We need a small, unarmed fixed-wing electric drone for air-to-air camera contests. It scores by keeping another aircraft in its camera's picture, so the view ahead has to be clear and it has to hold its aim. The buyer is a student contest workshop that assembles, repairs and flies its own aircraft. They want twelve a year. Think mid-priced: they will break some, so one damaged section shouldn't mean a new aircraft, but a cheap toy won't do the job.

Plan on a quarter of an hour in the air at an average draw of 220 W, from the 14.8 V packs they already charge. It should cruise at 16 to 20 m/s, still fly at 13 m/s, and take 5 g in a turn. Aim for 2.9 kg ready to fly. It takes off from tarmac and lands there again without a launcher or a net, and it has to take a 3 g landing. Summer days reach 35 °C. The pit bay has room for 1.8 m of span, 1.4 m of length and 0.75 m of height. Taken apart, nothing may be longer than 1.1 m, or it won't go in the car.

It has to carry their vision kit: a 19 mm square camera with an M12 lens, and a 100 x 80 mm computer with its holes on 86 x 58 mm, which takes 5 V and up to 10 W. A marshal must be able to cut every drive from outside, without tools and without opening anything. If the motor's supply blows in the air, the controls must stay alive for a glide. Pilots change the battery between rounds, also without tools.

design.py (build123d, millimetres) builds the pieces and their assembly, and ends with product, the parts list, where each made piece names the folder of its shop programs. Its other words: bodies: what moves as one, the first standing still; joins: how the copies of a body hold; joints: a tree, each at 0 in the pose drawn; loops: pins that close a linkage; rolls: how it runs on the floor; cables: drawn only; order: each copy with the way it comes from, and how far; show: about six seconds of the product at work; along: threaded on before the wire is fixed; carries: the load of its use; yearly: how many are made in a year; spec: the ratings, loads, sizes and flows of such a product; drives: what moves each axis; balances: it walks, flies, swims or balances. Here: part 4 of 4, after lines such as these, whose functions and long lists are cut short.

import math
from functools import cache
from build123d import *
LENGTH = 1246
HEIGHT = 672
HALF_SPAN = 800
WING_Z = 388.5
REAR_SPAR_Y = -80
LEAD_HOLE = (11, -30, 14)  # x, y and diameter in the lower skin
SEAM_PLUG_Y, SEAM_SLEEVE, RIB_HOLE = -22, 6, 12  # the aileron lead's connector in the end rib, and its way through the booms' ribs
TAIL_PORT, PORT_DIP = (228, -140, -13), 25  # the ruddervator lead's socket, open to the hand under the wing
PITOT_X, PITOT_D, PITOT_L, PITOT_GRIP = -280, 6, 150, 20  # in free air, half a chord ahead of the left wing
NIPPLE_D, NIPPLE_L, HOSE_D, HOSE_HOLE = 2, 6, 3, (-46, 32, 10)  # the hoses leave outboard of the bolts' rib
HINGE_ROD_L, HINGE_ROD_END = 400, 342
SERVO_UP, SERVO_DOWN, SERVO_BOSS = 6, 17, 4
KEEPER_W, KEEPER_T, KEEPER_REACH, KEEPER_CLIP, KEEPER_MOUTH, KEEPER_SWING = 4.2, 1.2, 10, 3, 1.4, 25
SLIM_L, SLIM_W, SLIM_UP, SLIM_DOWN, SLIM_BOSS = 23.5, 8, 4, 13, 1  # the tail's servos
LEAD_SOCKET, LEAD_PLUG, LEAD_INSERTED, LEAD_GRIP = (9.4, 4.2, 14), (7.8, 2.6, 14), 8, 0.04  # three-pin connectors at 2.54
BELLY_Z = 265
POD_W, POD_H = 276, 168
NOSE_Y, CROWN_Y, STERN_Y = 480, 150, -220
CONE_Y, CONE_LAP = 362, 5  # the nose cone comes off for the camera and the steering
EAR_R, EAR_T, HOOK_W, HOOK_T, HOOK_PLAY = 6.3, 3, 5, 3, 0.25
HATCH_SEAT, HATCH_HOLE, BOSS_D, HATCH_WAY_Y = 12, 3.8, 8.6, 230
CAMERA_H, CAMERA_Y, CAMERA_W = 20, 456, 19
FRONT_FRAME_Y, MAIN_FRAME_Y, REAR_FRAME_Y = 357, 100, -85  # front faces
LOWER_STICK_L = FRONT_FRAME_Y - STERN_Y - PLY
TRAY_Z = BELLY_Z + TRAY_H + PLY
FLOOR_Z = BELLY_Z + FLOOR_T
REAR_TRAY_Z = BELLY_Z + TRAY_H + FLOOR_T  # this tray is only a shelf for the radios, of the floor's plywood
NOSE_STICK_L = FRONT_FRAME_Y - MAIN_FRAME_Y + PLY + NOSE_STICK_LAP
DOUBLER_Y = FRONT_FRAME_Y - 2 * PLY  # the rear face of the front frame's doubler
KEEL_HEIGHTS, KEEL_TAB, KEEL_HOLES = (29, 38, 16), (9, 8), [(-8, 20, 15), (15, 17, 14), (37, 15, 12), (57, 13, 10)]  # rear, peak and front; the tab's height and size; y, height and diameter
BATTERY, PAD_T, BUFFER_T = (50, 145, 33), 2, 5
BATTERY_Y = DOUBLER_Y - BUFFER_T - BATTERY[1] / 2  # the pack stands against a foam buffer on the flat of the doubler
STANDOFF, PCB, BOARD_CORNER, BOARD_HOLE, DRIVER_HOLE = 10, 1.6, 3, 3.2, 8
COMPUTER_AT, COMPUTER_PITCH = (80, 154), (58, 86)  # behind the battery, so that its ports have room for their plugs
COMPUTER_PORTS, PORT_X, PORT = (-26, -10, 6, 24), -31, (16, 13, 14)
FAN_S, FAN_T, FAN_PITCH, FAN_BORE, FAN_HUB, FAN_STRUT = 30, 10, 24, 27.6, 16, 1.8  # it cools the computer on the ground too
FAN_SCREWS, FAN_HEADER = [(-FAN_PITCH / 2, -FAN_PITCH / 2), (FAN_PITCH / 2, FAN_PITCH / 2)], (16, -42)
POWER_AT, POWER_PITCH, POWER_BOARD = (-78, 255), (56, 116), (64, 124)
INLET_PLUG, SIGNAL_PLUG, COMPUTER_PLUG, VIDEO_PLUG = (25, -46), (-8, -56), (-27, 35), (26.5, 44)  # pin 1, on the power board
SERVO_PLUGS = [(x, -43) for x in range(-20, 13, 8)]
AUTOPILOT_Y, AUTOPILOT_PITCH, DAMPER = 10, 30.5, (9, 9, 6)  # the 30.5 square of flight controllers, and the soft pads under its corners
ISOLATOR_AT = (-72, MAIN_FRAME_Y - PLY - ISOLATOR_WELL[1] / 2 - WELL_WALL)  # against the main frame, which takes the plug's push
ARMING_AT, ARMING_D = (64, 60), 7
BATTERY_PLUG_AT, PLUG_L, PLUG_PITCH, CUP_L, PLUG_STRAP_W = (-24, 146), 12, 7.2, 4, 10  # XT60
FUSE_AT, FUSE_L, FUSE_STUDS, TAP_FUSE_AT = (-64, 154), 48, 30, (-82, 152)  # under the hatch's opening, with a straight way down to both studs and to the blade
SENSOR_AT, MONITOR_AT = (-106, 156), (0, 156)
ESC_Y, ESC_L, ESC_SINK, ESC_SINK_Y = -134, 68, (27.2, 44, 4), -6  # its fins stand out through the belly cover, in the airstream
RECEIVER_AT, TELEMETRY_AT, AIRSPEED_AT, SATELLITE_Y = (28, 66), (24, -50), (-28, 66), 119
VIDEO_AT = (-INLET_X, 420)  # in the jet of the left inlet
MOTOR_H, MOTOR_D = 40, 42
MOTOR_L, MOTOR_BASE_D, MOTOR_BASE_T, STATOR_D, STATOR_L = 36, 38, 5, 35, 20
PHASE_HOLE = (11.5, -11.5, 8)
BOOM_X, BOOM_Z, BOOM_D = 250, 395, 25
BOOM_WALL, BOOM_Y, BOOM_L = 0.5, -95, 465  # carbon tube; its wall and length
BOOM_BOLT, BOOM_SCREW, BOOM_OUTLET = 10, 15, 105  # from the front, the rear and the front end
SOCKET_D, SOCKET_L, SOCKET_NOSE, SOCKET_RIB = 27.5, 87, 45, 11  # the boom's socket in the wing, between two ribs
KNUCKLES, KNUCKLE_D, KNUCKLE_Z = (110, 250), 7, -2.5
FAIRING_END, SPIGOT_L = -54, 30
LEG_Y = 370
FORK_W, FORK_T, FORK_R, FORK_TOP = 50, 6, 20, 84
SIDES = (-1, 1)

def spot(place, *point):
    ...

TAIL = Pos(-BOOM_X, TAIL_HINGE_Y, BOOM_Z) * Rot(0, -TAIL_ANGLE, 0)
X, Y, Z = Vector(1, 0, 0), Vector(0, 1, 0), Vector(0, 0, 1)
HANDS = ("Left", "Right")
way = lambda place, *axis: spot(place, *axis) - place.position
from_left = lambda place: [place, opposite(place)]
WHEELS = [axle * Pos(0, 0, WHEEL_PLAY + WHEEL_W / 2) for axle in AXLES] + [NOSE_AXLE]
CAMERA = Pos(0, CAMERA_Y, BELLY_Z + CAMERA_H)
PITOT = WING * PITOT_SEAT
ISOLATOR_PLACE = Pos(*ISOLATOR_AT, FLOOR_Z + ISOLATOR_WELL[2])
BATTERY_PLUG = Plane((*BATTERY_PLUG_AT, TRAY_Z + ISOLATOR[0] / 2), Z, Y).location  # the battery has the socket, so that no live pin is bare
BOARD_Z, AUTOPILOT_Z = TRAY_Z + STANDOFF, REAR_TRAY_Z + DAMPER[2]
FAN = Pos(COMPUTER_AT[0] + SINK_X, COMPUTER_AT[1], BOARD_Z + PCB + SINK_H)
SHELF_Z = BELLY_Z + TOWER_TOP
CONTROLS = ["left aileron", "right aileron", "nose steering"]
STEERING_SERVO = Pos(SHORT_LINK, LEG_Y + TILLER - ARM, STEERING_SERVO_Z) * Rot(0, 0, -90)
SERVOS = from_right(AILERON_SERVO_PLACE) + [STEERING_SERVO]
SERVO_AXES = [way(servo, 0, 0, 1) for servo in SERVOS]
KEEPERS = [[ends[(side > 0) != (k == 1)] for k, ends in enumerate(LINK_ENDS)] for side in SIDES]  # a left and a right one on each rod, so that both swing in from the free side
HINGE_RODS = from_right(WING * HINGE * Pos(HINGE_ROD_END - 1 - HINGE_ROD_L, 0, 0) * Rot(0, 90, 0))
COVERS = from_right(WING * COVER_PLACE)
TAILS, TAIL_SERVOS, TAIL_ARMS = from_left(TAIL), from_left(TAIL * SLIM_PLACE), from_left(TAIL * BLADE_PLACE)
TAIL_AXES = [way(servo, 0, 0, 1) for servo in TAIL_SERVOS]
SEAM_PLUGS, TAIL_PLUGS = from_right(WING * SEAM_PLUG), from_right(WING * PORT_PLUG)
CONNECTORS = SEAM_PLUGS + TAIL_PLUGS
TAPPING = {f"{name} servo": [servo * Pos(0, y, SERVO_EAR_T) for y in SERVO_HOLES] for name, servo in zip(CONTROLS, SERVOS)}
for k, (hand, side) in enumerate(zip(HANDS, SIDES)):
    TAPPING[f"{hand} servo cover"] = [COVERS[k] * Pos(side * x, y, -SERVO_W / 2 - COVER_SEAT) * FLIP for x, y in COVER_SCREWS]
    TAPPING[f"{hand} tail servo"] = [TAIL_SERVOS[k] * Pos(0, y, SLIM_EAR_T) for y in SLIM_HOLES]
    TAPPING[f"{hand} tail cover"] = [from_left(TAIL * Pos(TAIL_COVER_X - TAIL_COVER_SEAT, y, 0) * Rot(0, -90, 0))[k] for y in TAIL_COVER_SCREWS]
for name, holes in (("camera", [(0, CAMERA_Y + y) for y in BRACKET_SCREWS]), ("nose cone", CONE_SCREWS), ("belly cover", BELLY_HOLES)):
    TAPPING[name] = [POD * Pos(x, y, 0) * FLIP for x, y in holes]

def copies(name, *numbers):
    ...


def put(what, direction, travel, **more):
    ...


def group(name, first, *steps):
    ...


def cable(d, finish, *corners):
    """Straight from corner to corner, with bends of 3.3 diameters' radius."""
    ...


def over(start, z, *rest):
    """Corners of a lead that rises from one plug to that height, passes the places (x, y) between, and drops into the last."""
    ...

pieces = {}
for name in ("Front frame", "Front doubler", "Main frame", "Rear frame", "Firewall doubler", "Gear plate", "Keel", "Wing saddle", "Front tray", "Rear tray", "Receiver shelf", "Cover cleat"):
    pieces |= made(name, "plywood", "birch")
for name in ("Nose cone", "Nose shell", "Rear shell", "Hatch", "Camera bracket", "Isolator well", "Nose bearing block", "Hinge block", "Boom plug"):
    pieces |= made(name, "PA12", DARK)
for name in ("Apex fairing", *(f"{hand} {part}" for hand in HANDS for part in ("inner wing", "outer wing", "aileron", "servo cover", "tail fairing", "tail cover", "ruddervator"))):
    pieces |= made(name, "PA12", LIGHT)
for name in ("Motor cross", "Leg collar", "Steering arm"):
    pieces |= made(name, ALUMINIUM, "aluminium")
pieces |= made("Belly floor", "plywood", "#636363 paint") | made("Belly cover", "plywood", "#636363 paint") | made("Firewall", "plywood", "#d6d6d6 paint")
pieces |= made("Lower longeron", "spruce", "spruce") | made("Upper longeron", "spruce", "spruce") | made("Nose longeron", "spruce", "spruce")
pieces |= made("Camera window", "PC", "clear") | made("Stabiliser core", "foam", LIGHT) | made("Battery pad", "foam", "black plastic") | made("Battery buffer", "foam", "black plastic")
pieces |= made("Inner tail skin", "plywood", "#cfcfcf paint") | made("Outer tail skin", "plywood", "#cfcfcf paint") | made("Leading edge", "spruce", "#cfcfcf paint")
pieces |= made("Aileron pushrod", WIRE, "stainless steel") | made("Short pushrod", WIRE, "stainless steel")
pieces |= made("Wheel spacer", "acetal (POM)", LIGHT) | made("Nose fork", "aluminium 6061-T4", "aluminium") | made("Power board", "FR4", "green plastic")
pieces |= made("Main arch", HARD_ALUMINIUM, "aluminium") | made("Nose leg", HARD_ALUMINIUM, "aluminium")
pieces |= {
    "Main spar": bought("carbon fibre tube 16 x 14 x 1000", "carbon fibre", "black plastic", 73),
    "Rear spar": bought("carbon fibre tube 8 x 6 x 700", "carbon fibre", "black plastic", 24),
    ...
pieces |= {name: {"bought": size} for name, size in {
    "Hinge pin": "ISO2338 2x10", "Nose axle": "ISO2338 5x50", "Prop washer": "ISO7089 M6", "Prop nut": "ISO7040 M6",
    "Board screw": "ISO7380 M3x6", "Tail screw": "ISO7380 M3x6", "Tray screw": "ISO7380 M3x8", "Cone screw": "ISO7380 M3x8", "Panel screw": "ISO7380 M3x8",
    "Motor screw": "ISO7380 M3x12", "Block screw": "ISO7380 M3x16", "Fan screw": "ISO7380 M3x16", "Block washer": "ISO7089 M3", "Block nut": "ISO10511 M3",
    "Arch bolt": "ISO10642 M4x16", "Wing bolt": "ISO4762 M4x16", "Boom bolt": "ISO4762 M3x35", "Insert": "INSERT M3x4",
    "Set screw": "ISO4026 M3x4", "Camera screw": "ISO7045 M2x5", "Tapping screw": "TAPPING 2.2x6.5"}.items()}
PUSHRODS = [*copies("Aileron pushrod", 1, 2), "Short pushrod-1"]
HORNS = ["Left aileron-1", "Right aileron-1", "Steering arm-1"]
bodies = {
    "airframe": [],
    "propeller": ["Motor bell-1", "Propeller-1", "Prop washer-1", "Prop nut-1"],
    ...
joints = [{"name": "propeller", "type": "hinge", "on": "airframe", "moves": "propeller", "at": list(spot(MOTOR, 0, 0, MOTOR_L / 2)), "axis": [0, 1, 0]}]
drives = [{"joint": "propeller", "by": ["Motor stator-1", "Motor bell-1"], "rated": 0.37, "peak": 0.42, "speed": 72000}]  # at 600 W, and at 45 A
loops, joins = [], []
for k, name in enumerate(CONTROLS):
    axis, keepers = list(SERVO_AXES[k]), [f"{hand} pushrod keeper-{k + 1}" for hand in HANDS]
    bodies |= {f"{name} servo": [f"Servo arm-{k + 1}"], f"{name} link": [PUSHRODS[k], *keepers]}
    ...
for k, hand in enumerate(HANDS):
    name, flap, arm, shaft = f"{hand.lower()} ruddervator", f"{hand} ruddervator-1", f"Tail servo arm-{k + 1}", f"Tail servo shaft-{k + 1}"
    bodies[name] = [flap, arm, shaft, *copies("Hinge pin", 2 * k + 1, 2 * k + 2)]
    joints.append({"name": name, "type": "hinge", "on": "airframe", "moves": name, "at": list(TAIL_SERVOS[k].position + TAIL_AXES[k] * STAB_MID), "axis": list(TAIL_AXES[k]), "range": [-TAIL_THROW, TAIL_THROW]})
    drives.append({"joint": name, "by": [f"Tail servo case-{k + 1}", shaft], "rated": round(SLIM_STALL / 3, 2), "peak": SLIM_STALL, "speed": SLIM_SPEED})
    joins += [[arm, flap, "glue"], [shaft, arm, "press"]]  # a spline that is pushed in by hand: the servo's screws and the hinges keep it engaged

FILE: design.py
for k, (name, on) in enumerate((("left wheel", "airframe"), ("right wheel", "airframe"), ("nose wheel", "nose steering"))):
    bodies[name] = [f"Wheel hub-{k + 1}", f"Tyre-{k + 1}"]
    joints.append({"name": name, "type": "hinge", "on": on, "moves": name, "at": list(WHEELS[k].position), "axis": [1, 0, 0]})

FRAMES = ["Front frame-1", "Main frame-1", "Rear frame-1"]
BONDS = {
    "Belly floor-1": [*FRAMES, "Front doubler-1", "Firewall-1", "Firewall doubler-1", "Gear plate-1", "Nose shell-1", "Rear shell-1", "Isolator well-1", "Arming button-1", *copies("Cover cleat", 1, 2, 3, 4)],
    "Lower longeron-1": [*FRAMES, "Firewall doubler-1", "Gear plate-1", "Front tray-1", "Rear tray-1", *copies("Cover cleat", 1, 2)],
    "Lower longeron-2": [*FRAMES, "Firewall doubler-1", "Gear plate-1", "Front tray-1", "Rear tray-1", *copies("Cover cleat", 3, 4)],
    **{keel: ["Gear plate-1", "Main frame-1", "Rear frame-1", "Belly floor-1", "Rear tray-1"] for keel in copies("Keel", 1, 2)},
    "Nose longeron-1": [*FRAMES[:2], "Wing saddle-1"],
    "Nose longeron-2": [*FRAMES[:2], "Wing saddle-1"],
    "Front doubler-1": ["Front frame-1", "Front tray-1", *copies("Nose longeron", 1, 2), *copies("Lower longeron", 1, 2)],
    "Firewall doubler-1": ["Firewall-1", *copies("Upper longeron", 1, 2), *copies("Cover cleat", 1, 3)],
    "Rear frame-1": ["Gear plate-1", "Wing saddle-1", "Rear tray-1", *copies("Upper longeron", 1, 2), *copies("Cover cleat", 2, 4)],
    "Main frame-1": ["Wing saddle-1", "Front tray-1", "Rear tray-1", "Receiver shelf-1", "Isolator well-1"],
    "Front tray-1": ["Front frame-1", "Battery pad-1"],
    "Rear shell-1": ["Nose shell-1", "Firewall-1", "Firewall doubler-1", "Main frame-1", "Rear frame-1"],
    "Nose shell-1": ["Front frame-1"],
    "Nose cone-1": ["Camera window-1"],
    "Isolator well-1": ["Isolator socket-1"],
    "Left inner wing-1": ["Pitot tube-1", "Main spar-1", "Rear spar-1"],  # the spars in its root sleeves only: everywhere else the nylon slides on them
}
TAPED = {
    "Belly floor-1": ["Main fuse-1", "Tap fuse-1", "Current sensor-1", "Cell monitor-1", "Video transmitter-1"],
    "Belly cover-1": ["Speed controller-1"],
    "Front doubler-1": ["Battery buffer-1"],
    "Rear tray-1": ["Airspeed sensor-1", "Control receiver-1", "Telemetry radio-1", *copies("Damper", 1, 2, 3, 4)],
    "Flight controller-1": copies("Damper", 1, 2, 3, 4),
    "Receiver shelf-1": ["Satellite receiver-1"],
}
joins += [[a, b, "glue"] for table in (BONDS, TAPED) for a, others in table.items() for b in others]
for k, hand in enumerate(HANDS):
    pair, skins = (2 * k + 1, 2 * k + 2), (f"Inner tail skin-{k + 1}", f"Outer tail skin-{k + 1}")
    between = (f"Stabiliser core-{k + 1}", f"Leading edge-{k + 1}", f"{hand} tail fairing-1", "Apex fairing-1", *copies("Hinge block", *pair))
    joins += [[skin, other, "glue"] for skin in skins for other in between]
    joins += [[pin, f"{hand} ruddervator-1", "glue"] for pin in copies("Hinge pin", *pair)]
    joins += [[f"Aileron hinge rod-{k + 1}", f"{hand} outer wing-1", "glue"]]  # one drop, at the inner end of the aileron's bay
    joins += [[f"Boom plug-{k + 1}", f"Boom-{k + 1}", "glue"], [f"Grommet-{k + 1}", f"Boom-{k + 1}", "snap"]]
    joins += [[f"Lead socket-{n + k}", f"{hand} inner wing-1", "glue"] for n in (1, 3)]
joins += [[f"Lead plug-{k}", f"Lead socket-{k}", "press"] for k in (1, 2, 3, 4)]  # pushed in and pulled out by hand
INSERT_HOLDERS = ["Nose shell-1"] * 2 + ["Nose cone-1"] * 2 + [f"{hand} {part}-1" for part in ("inner wing", "inner wing", "tail fairing") for hand in HANDS]
joins += [[f"Insert-{k}", holder, "press"] for k, holder in enumerate(INSERT_HOLDERS, 1)]  # knurled, and melted in with a hot tip
joins += [[f"Tee nut-{k}", "Gear plate-1" if k < 5 else "Wing saddle-1", "glue"] for k in range(1, 9)]  # prongs driven in, and epoxy under the flange
joins += [[bush, "Nose bearing block-1", "press"] for bush in copies("Leg bush", 1, 2)]  # the collar and the steering arm keep them in
joins += [["Fork pin-1", "Nose fork-1", "press"], ["Fork pin-1", "Nose leg-1", "press"]]  # the pin is drawn as it sits; free, it is 0.3 larger
joins += [[strap, other, "tie"] for strap in copies("Battery strap", 1, 2) for other in ("Battery-1", "Lower longeron-1")]  # closed by hook and loop
joins += [["Plug strap-1", other, "tie"] for other in ("Battery plug-1", "Lower longeron-1")]  # out of its strap, the connector lifts into the hatch's opening on its leads


def screws(name, direction):
    """The step that drives that group of tapping screws."""
    before = sum(len(TAPPING[other]) for other in list(TAPPING)[:list(TAPPING).index(name)])
    return put([f"Tapping screw-{before + k + 1}" for k in range(len(TAPPING[name]))], direction, 10)


def connector(half, k):
    return put(f"Lead {half}-{k}", way(CONNECTORS[k - 1], 0, 0, 1), 20)


def servo_steps(k, direction):
    return [put([f"Servo case-{k + 1}", f"Servo arm-{k + 1}"], direction, 40), screws(f"{CONTROLS[k]} servo", SERVO_AXES[k])]


def link_steps(k):
    swing = lambda n: {"at": list(KEEPERS[n][k].position), "axis": list(SERVO_AXES[k]), "angle": SIDES[n] * KEEPER_SWING}
    return [put(PUSHRODS[k], SERVO_AXES[k], 8), *[put(f"{hand} pushrod keeper-{k + 1}", -SERVO_AXES[k], 4, turn=swing(n)) for n, hand in enumerate(HANDS)]]


def board_steps(name, first, at, *more):
    """A board comes in through the hatch on its standoffs, slides in under the nose longeron, and is screwed from below."""
    numbers = range(first, first + 4)
    return [
        group(name, f"{name}-1", put(copies("Standoff", *numbers), -Z, 10), put(copies("Board screw", *numbers), Z, 10), *more),
        {"put": [f"@{name}"], "path": [[0, 0, 2], [-at[0], 0, 0], [0, HATCH_WAY_Y - at[1], 0], [0, 0, POD_H]]},
        put(copies("Tray screw", *numbers), -Z, 25),
    ]


def wing_steps(k, hand):
    up = way(COVERS[k], 0, 0, 1)
    return [
        group(f"{hand} servo", f"{hand} servo cover-1", *servo_steps(k, up)),
        group(f"{hand} outer wing", f"{hand} outer wing-1", put(HORNS[k], way(HINGE_RODS[k], 0, -1, 0), 30), put(f"Aileron hinge rod-{k + 1}", -SERVO_AXES[k], HINGE_ROD_L + 10),
              put(f"@{hand} servo", -up, 30), screws(f"{hand} servo cover", -up), *link_steps(k)),
        group(f"{hand} inner wing", f"{hand} inner wing-1", put(copies("Insert", 5 + k, 7 + k), -Z, 10), connector("socket", 1 + k), connector("socket", 3 + k)),
    ]


def tail_steps(k, hand):
    axis, out, pair = TAIL_AXES[k], way(TAILS[k], 0, 0, 1), (2 * k + 1, 2 * k + 2)
    return [
        group(f"{hand} flap", f"{hand} ruddervator-1", put(f"Tail servo arm-{k + 1}", -axis, 10), put(copies("Hinge block", *pair), Y, 15), put(copies("Hinge pin", *pair), axis, 14)),
        group(f"{hand} panel", f"Inner tail skin-{k + 1}", put(f"Stabiliser core-{k + 1}", out, 10), put(f"Leading edge-{k + 1}", out, 10), put(f"Outer tail skin-{k + 1}", out, 10), put(f"@{hand} flap", -Y, 25)),
        group(f"{hand} tail servo", f"{hand} tail cover-1", put([f"Tail servo case-{k + 1}", f"Tail servo shaft-{k + 1}"], axis, 25), screws(f"{hand} tail servo", axis)),
        group(f"{hand} tail", f"{hand} tail fairing-1", put(f"Insert-{9 + k}", Z, 10), put(f"@{hand} panel", axis, 25), put(f"@{hand} tail servo", -axis, 30), screws(f"{hand} tail cover", -axis)),
        group(f"{hand} boom", f"Boom-{k + 1}", put(f"Boom plug-{k + 1}", Y, 25)),
    ]


OVER_KEEL = [[0, 0, KEEL_HEIGHTS[1]], [POD_W, 0, 0]]  # in from the side, under the saddle, before the shells go on
order = [
    group("gear plate", "Gear plate-1", put(copies("Tee nut", 1, 2, 3, 4), Z, 10), put(copies("Keel", 1, 2), Z, 10)),
    group("saddle", "Wing saddle-1", put(copies("Tee nut", 5, 6, 7, 8), -Z, 10)),
    group("bearing block", "Nose bearing block-1", put("Leg bush-1", -Z, 10), put("Leg bush-2", Z, 10), *servo_steps(2, Z)),
    group("front frame", "Front frame-1", put("Front doubler-1", -Y, 10), put("@bearing block", Y, 10), put(copies("Block washer", 1, 2, 3, 4), -Y, 10), put(copies("Block screw", 1, 2, 3, 4), -Y, 20), put(copies("Block nut", 1, 2, 3, 4), Y, 10)),
    group("firewall", "Firewall doubler-1", put("Firewall-1", -Y, 10), put(["Motor base-1", "Motor stator-1", "Motor bell-1"], -Y, 10), put("Motor cross-1", Y, 10), put(copies("Motor screw", 1, 2, 3, 4), Y, 15), put(copies("Cover cleat", 1, 3), Y, 10)),
    group("rear frame", "Rear frame-1", put("@gear plate", Y, 10), put("@saddle", Y, 10), put(copies("Upper longeron", 1, 2), -Y, 10), put(copies("Cover cleat", 2, 4), -Y, 10)),
    group("skeleton", "Main frame-1", put("@rear frame", -Y, 10), put("Front tray-1", Y, 10), put("@front frame", Y, 10), put(copies("Nose longeron", 1, 2), Y, NOSE_STICK_L + 30), put(copies("Lower longeron", 1, 2), -Y, LOWER_STICK_L), put("@firewall", -Y, 10),
          {"put": ["Rear tray-1"], "path": OVER_KEEL}),
    group("camera", "Camera bracket-1", put("Camera-1", Z, 25), put("Camera screw-1", -X, 8), put("Camera screw-2", X, 8)),
    group("nose gear", "Nose fork-1", put("Nose leg-1", Z, 10), put("Fork pin-1", Y, 16), put(["Wheel hub-3", "Tyre-3"], -Z, 40), put(copies("Wheel spacer", 1, 2), -Z, 30), put("Nose axle-1", X, FORK_W + 5), put("Set screw-3", -Z, 10)),
    group("main gear", "Main arch-1", *[step for k, side in enumerate(SIDES, 1) for step in (put([f"Wheel hub-{k}", f"Tyre-{k}"], X * side, 10), put(f"Main axle-{k}", X * side, 30))]),
    group("nose shell", "Nose shell-1", put(copies("Insert", 1, 2), Z, 10)),
    group("nose cone", "Nose cone-1", put("Camera window-1", Y, 10), put(copies("Insert", 3, 4), -Y, 10)),
    group("belly cover", "Belly cover-1", put("Speed controller-1", Z, 10)),
    *[step for k, hand in enumerate(HANDS) for step in wing_steps(k, hand) + tail_steps(k, hand)],
    group("wing", "@Left inner wing", put("Pitot tube-1", Y, 30), put("Main spar-1", X, 520), put("Rear spar-1", X, 370), put("@Right inner wing", X, 520), connector("plug", 1), connector("plug", 2),
          put("@Left outer wing", -X, 220), put("@Right outer wing", X, 220), put(copies("Panel screw", 1, 2), -Z, 15)),
    # Each tail servo's lead is threaded through its fairing and boom as they go together, and drawn out of the boom's hole before the grommet goes in.
    group("tail", "Apex fairing-1", put("@Left tail", -TAIL_AXES[0], 25), put("@Right tail", -TAIL_AXES[1], 25), put("@Left boom", Y, SPIGOT_L + 5), put("@Right boom", Y, SPIGOT_L + 5),
          put(copies("Tail screw", 1, 2), Z, 10), put(copies("Grommet", 1, 2), -Z, 10)),
    {"put": ["Belly floor-1"]},
    put("@skeleton", Z, 10),
    put(["Isolator well-1", "Arming button-1", "Current sensor-1", "Cell monitor-1", "Video transmitter-1"], Z, 30),
    put(["Isolator socket-1", "Isolator plug-1"], Z, 40),
    put("@camera", Z, 10), screws("camera", -Z),
    put("@main gear", -Z, 10), put(copies("Arch bolt", 1, 2, 3, 4), -Z, 20),
    put("Leg collar-1", Y, 25), put("@nose gear", -Z, 70), put("Steering arm-1", Z, 12), put(copies("Set screw", 1, 2), Y, 6), *link_steps(2),
    {"put": ["Airspeed sensor-1", "Control receiver-1", "Telemetry radio-1", *copies("Damper", 1, 2, 3, 4)], "path": OVER_KEEL}, {"put": ["Flight controller-1"], "path": OVER_KEEL},
    put("Receiver shelf-1", Z, 10), put("Satellite receiver-1", Z, 10),
    put("Rear shell-1", Z, 150), put("@nose shell", Z, 150),
    put("@nose cone", Y, NOSE_Y - CONE_Y + 5), {"put": copies("Cone screw", 1, 2), "path": [[0, HATCH_WAY_Y - FRONT_FRAME_Y, 0], [0, 0, POD_H]]}, screws("nose cone", -Z),
    *board_steps("Computer", 1, COMPUTER_AT, put(["Fan frame-1", "Fan rotor-1"], Z, 10), put(copies("Fan screw", 1, 2), Z, 20)), *board_steps("Power board", 5, POWER_AT),
    put(["Main fuse-1", "Tap fuse-1"], Z, POD_H),
    {"put": ["Battery socket-1", "Battery plug-1"], "path": [[0, 0, 20], [0, HATCH_WAY_Y - BATTERY_PLUG_AT[1], 0], [0, 0, POD_H]]}, put("Battery pad-1", Z, POD_H),
    {"put": ["Battery buffer-1"], "path": [[0, 0, PAD_T + 1], [0, HATCH_WAY_Y - DOUBLER_Y, 0], [0, 0, POD_H]]},
    {"put": [*copies("Battery strap", 1, 2), "Plug strap-1"], "in_place": "threaded"},
    put("@belly cover", -Z, 20), screws("belly cover", -Z),
    put("@wing", Z, 70), put(copies("Wing bolt", 1, 2, 3, 4), Z, 70),
    put("@tail", -Y, SOCKET_L + 10), put(copies("Boom bolt", 1, 2), Z, 40), connector("plug", 3), connector("plug", 4),
    put("Battery-1", Z, 130),
    {"put": ["Hatch-1"], "path": [[0, EAR_R + 2, 0], [0, 0, 40]]}, put(copies("Hatch screw", 1, 2), Z, 30),
    put("Propeller-1", -Y, 25), put("Prop washer-1", -Y, 15), put("Prop nut-1", -Y, 12),
]

# ---------------------------------------------------------------- wiring

RED, BLACK, GREY, ORANGE = "red rubber", "black rubber", "grey rubber", "orange rubber"
MAIN_WIRE, PHASE_WIRE, TAP_WIRE, SIGNAL_LEAD, SERVO_LEAD = 4, 3.2, 2, 2, 1.5  # 12, 14 and 18 AWG; a servo's flat lead by its thickness
near = lambda place, x, y, z: (place[0] + x, place[1] + y, z)
on_board = lambda plug, x=0, y=0, high=6: near(POWER_AT, plug[0] + x, plug[1] + y, BOARD_Z + PCB + high)
on_autopilot = lambda x, y: (x, AUTOPILOT_Y + y, AUTOPILOT_Z + PCB + 4.5)
at_port = lambda k, out=0: near(COMPUTER_AT, PORT_X - PORT[0] / 2 - out, COMPUTER_PORTS[k], BOARD_Z + PCB + PORT[2] / 2)
cup = lambda place, side, end=1, out=0: tuple(spot(place, 0, side * PLUG_PITCH / 2, end * (PLUG_L + CUP_L + out)))
BATTERY_END, SENSOR_Z, ESC_END = BATTERY_Y - BATTERY[1] / 2, FLOOR_Z + 5, ESC_Y - ESC_L / 2
FUSE_END, ON_FLOOR = FUSE_AT[1] - FUSE_L / 2, FLOOR_Z + 2.5
PAIR, PAIR_Z, PLUG_ROOM = MAIN_WIRE + 0.5, 312, 28  # plus and minus run side by side; room for a plug in the computer's ports
LOOM_X, LOOM_Y = TAP_FUSE_AT[0] - 12, (FUSE_AT[1] + 30, MAIN_FRAME_Y - 35)  # what runs aft from the power board keeps outboard of both fuses


def battery_lead(finish, side, x):
    return cable(MAIN_WIRE, finish, (x, BATTERY_END, TRAY_Z + 22), (x, BATTERY_END - 11, TRAY_Z + 22), cup(BATTERY_PLUG, side, out=10), cup(BATTERY_PLUG, side))


def feed_lead(finish, side, end):
    """From the battery's plug, along the main frame behind the fuses, and down into that end."""
    corner = cup(BATTERY_PLUG, side, -1, 14 + PAIR * (side > 0))
    return cable(MAIN_WIRE, finish, cup(BATTERY_PLUG, side, -1), corner, (end[0], corner[1], PAIR_Z), (*end[:2], PAIR_Z), end)


def sensor_outlet(k, x):
    """Corners of the plus (0) or the minus (1): out of the current sensor's front end and round to x."""
    start, y = near(SENSOR_AT, k * PAIR, 15, ON_FLOOR), FUSE_AT[1] + FUSE_L / 2 + 14 - k * PAIR
    return [start, (start[0], y, ON_FLOOR), (x, y, ON_FLOOR)]


def drive_lead(finish, k, *start):
    """From the fuse's rear end over the main frame's sill and the left keel, through the rear frame and down into the speed controller."""
    x = -SIDES[k] * 6
    frames = [(-60 - k * PAIR, MAIN_FRAME_Y + 2, 288), (-46 - k * PAIR, REAR_FRAME_Y + 20 - k * 3, 304)]
    return cable(MAIN_WIRE, finish, *start, (start[-1][0], FUSE_END - 8, ON_FLOOR), *frames, (x, ESC_Y + 24, 305), (x, ESC_Y + 24, FLOOR_Z + 11))


def fan_lead(finish, side):
    start, end = spot(FAN, side * 0.6, -FAN_S / 2, 1.2), near(COMPUTER_AT, FAN_HEADER[0] + side * 1.3, FAN_HEADER[1], BOARD_Z + PCB + 6)
    return cable(1, finish, start, start - Y * 10, (*end[:2], start.Z), end)


def phase_lead(x, angle):
    hole = Vector(PHASE_HOLE[0], 0, BELLY_Z + MOTOR_H + PHASE_HOLE[1]) + (X * 1.9).rotate(Axis.Y, angle)
    return cable(PHASE_WIRE, BLACK, (x, ESC_END, FLOOR_Z + 3.5), (x, ESC_END - 10, FLOOR_Z + 3.5), hole + Y * (STERN_Y + 22), hole + Y * (STERN_Y - MOTOR_BASE_T - 1))


def wing_lead(k, y, *outboard):
    """From servo plug k through the main frame and up into the wing's root, then along the right wing's places, or their mirror image."""
    side, start = SIDES[k % 2], on_board(SERVO_PLUGS[k], y=2.5)
    rise = [(LEAD_HOLE[0], y, 342 - 3 * k), (LEAD_HOLE[0], y, WING_Z - 2), *map(tuple, outboard)]
    loom = [(LOOM_X - 2 * (3 - k), *place) for place in zip(LOOM_Y, (330, 342 - 3 * k))]
    return cable(SERVO_LEAD, ORANGE, start, (*start[:2], 330), *loom, *[(side * px, py, pz) for px, py, pz in rise])


def tail_lead(k):
    """The servo's own lead: through its fairing and boom, out of the grommet and to its plug."""
    x, y, inside = SIDES[k] * BOOM_X, BOOM_Y - BOOM_OUTLET, from_left(TAIL * Pos(-1.5, -16, KNUCKLE_Z + SLIM_W / 2))[k]
    bend = plug_end(TAIL_PLUGS[k], 12)
    return cable(SERVO_LEAD, ORANGE, inside.position, spot(inside, 0, 0, 5.3), spot(inside, 0, 110, 5.3), (x, y - 380, BOOM_Z), (x, y, BOOM_Z), (x, y, bend.Z + 2), bend, plug_end(TAIL_PLUGS[k]))


def hose(side):
    """From the pitot's nipple through the left wing's nose, and down to the airspeed sensor."""
    start, y = spot(PITOT, 0, side * HOSE_D / 2, -PITOT_GRIP - NIPPLE_L), HOSE_HOLE[1] + side * (HOSE_D / 2 + 0.2)
    return cable(HOSE_D, "clear", start, (PITOT_X, y, start.Z), (HOSE_HOLE[0], y, start.Z), (HOSE_HOLE[0], y, 335 + 2 * side), near(AIRSPEED_AT, side * 2.5, 3, 320 + 2 * side), near(AIRSPEED_AT, side * 2.5, 3, REAR_TRAY_Z + 9))

plug_end = lambda place, out=0: spot(place, 0, 0, LEAD_PLUG[2] - LEAD_INSERTED + out)
socket_end = lambda place, out=0: spot(place, 0, 0, -LEAD_SOCKET[2] - out)
aileron_way = [(BOOM_X - 30, SEAM_PLUG_Y, WING_Z), socket_end(SEAM_PLUGS[1])]
boom_way = [(TAIL_PORT[0], LEAD_HOLE[1] - 3, WING_Z + 4), (TAIL_PORT[0], REAR_SPAR_Y, WING_Z + 8), socket_end(TAIL_PLUGS[1], 18), socket_end(TAIL_PLUGS[1])]
steering_start, steering_end = on_board(SERVO_PLUGS[4], y=2.5), spot(STEERING_SERVO, 0, 14, -SERVO_DOWN)
computer_feed = on_board(COMPUTER_PLUG, y=-1)

# Rails
#   14.8 V, 45 A at peak: battery, XT60 plug, isolating plug, current sensor, 60 A fuse, speed controller; 12 AWG, plus beside minus for the compass's sake.
#       The 60 A fuse lies in the motor's branch alone: when it opens, the autopilot, the radios and the servos stay on for a glide.
#       It and the tap's fuse are changed through the hatch, and no lead runs over them.
#       Pulling the isolating plug from under the belly cuts every rail and every drive; only the cell monitor stays on.
#       A flight pack has no board that could switch it off in the air: the fuses, the speed controller's low-voltage cut-off
#       and the cell monitor on the balance plug, with its thermistor under a strap, protect it. It is charged out of the aircraft.
#   14.8 V, 4 A at peak: tapped at the current sensor for the power board, through a 10 A fuse at the tap; 18 AWG, XT30.
#   6 V, 5 A: power board F1 and U1, for the right ruddervator and the steering; 1.2 A each at stall.
#   6 V, 5 A: power board F2 and U2, for both ailerons and the left ruddervator.
#   5 V, 3 A: power board F3 and U3, for the computer, its fan and, by USB, the camera.      14.8 V, 1 A: power board F4, for the video transmitter.
#       The computer's plug is a JST XH and the video transmitter's a JST PH, on 24 AWG: neither goes into the other's header.
#   5 V, 3 A: the current sensor's own converter, for the flight controller and all that plugs into it.
# Drives and inputs
#   Propeller motor: the speed controller's three phases, 14 AWG, through the firewall; no sensor; throttle lead from the flight controller.
#   Fan, 0.14 A: two leads to the computer's fan header; it runs whenever the computer does. On the ground the video transmitter stays in pit mode.
#   Servos, each with its own driver and potentiometer: power board plugs 1 to 5, pulses from the flight controller by a six-way lead.
#       The ailerons' leads run through the ribs, the ruddervators' through the booms, the steering's through the front frame.
#   Current sensor, cell monitor, satellite receiver, airspeed sensor, control receiver, telemetry radio, arming button and computer:
#       one keyed lead each to the flight controller. Camera: USB to the computer, which feeds the video transmitter.
# Leads are drawn taut. Their ties, the phases' bullet plugs and the 60 mm of slack at each cover and connector are left out
cables = [
    battery_lead(RED, -1, -19),
    battery_lead(BLACK, 1, -12),
    feed_lead(RED, -1, cup(ISOLATOR_PLACE, 1)),
    feed_lead(BLACK, 1, near(SENSOR_AT, PAIR, -10, SENSOR_Z)),
    cable(MAIN_WIRE, RED, *over(cup(ISOLATOR_PLACE, -1), PAIR_Z, (SENSOR_AT[0], ISOLATOR_AT[1] - PLUG_PITCH / 2), near(SENSOR_AT, 0, -10, SENSOR_Z))),
    cable(MAIN_WIRE, RED, *sensor_outlet(0, FUSE_AT[0]), near(FUSE_AT, 0, FUSE_L / 2, ON_FLOOR)),
    drive_lead(RED, 0, (FUSE_AT[0], FUSE_END, ON_FLOOR)),
    drive_lead(BLACK, 1, *sensor_outlet(1, FUSE_AT[0] - 10.5)),
    *[phase_lead(x, angle) for x, angle in ((-7, 225), (0, 105), (8, 345))],
    cable(TAP_WIRE, RED, *over(near(SENSOR_AT, 9, -13, SENSOR_Z), 286, near(TAP_FUSE_AT, 0, -11, FLOOR_Z + 10))),
    cable(TAP_WIRE, RED, *over(near(TAP_FUSE_AT, 0, 11, FLOOR_Z + 10), 316, on_board(INLET_PLUG, y=5, high=10))),
    cable(TAP_WIRE, BLACK, *over(near(SENSOR_AT, 9, 13, SENSOR_Z), 312, on_board(INLET_PLUG, high=10))),
    fan_lead(RED, -1),
    fan_lead(BLACK, 1),
    cable(2.5, RED, computer_feed, (*computer_feed[:2], 326), (computer_feed[0], MAIN_FRAME_Y + 8, 326), (at_port(0, PLUG_ROOM)[0], MAIN_FRAME_Y + 8, 326), at_port(0, PLUG_ROOM), at_port(0)),
    cable(SIGNAL_LEAD, RED, *over(on_board(VIDEO_PLUG, y=1), 310, near(VIDEO_AT, 7, -16.5, FLOOR_Z + 5))),
    *[wing_lead(k, LEAD_HOLE[1] + 3, *aileron_way) for k in (0, 1)],
    *[wing_lead(k, LEAD_HOLE[1] - 3, *boom_way) for k in (2, 3)],
    *[cable(SERVO_LEAD, ORANGE, plug_end(plug), plug_end(plug, 15), spot(servo, 0, 14, -SERVO_DOWN - 15), spot(servo, 0, 14, -SERVO_DOWN)) for plug, servo in zip(SEAM_PLUGS, SERVOS)],
    *[tail_lead(k) for k in (0, 1)],
    cable(SERVO_LEAD, ORANGE, steering_start, (*steering_start[:2], 308), (steering_start[0], LEG_Y + 18, 308), steering_end + Vector(0, 16, -10), steering_end - Z * 10, steering_end),
    cable(SIGNAL_LEAD, GREY, *over(on_autopilot(-16.5, -3), 321, *[(LOOM_X, y) for y in LOOM_Y[::-1]], on_board(SIGNAL_PLUG, x=5))),
    cable(SIGNAL_LEAD, GREY, (MONITOR_AT[0], BATTERY_END, TRAY_Z + 8), near(MONITOR_AT, 0, 13, TRAY_Z + 8), near(MONITOR_AT, 0, 13, FLOOR_Z + 9)),  # the balance lead; the thermistor and its lead beside it are not drawn
    cable(SIGNAL_LEAD, GREY, *over(on_autopilot(3, 16.5), 306, near(MONITOR_AT, 0, -13, FLOOR_Z + 7))),
    cable(SIGNAL_LEAD, GREY, *over(on_autopilot(-16.5, 3), 302, (SENSOR_AT[0] - 8, MAIN_FRAME_Y - 10), near(SENSOR_AT, -8, 0, SENSOR_Z + 4))),
    cable(SIGNAL_LEAD, GREY, *over(on_autopilot(-6, -16.5), 311, (-13, ESC_Y + 18, FLOOR_Z + 7))),
    cable(SIGNAL_LEAD, GREY, *over(on_autopilot(6, -16.5), 303, near(TELEMETRY_AT, 0, 18, REAR_TRAY_Z + 11))),
    cable(SIGNAL_LEAD, GREY, *over(on_autopilot(6, 16.5), 302, near(RECEIVER_AT, 0, -11, REAR_TRAY_Z + 8))),
    cable(SIGNAL_LEAD, GREY, *over(on_autopilot(16.5, 0), 304, (*ARMING_AT, FLOOR_Z + 8))),
    cable(SIGNAL_LEAD, GREY, *over(on_autopilot(16.5, 6), 312, (COMPUTER_AT[0], MAIN_FRAME_Y - 20), near(COMPUTER_AT, 0, -44, BOARD_Z + PCB + 10))),
    cable(SIGNAL_LEAD, GREY, *over(on_autopilot(0, 16.5), 331, (0, SATELLITE_Y + 32))[:-1], (0, SATELLITE_Y + 32, SHELF_Z + 6), (0, SATELLITE_Y + 16, SHELF_Z + 6)),
    cable(SIGNAL_LEAD, GREY, *over(on_autopilot(-6, 16.5), 302, near(AIRSPEED_AT, 0, -8, REAR_TRAY_Z + 3))),
    cable(3, BLACK, spot(CAMERA, 0, -CAMERA_W / 2, 0), spot(CAMERA, 0, -26, 0), (76, LEG_Y + 25, 310), (76, BATTERY_END - 25, 326), (*at_port(2, PLUG_ROOM)[:2], 326), at_port(2, PLUG_ROOM), at_port(2)),
    cable(SIGNAL_LEAD, GREY, at_port(3), *over(at_port(3, PLUG_ROOM), 338, (62, BATTERY_END - 10), (62, LEG_Y + 18), near(VIDEO_AT, 14, -7, FLOOR_Z + 5))),
    *[hose(side) for side in SIDES],
]

product = {
    "name": "Devrim V3 fixed-wing drone",
    "yearly": 12,
    "pieces": pieces,
    "bodies": bodies,
    "joins": joins,
    "joints": joints,
    "loops": loops,
    "drives": drives,
    "balances": True,
    "rolls": {"along": [0, 1, 0], "wheels": [["left wheel", "Tyre-1"], ["right wheel", "Tyre-2"], ["nose wheel", "Tyre-3"]]},
    "carries": [{"on": ["Wing saddle-1"], "newtons": 65}],  # with its own weight, a landing at 3 g
    "cables": cables,
    "order": order,
    "show": [
        {"move": {"left aileron": 20, "right aileron": -20, "nose steering": 30}, "seconds": 0.7},
        {"move": {"left aileron": -20, "right aileron": 20, "nose steering": -30, "left ruddervator": 25, "right ruddervator": -25}, "seconds": 1},
        {"move": {"left aileron": 0, "right aileron": 0, "nose steering": 0, "left ruddervator": -25, "right ruddervator": 25, "propeller": 360}, "seconds": 1},
        {"move": {"left ruddervator": 25, "right ruddervator": 25, "propeller": 720}, "seconds": 0.6},
        {"move": {"left ruddervator": 0, "right ruddervator": 0, "propeller": 1440, "roll": 150}, "seconds": 0.9},
        {"move": {"left ruddervator": 20, "right ruddervator": -20, "propeller": 4320, "roll": 700}, "seconds": 2, "steady": True},
    ],
    "spec": {"size": [2 * HALF_SPAN, LENGTH, HEIGHT], "grams": 2900, "volts": 14.8, "watts": 220, "run_hours": 0.25},
}
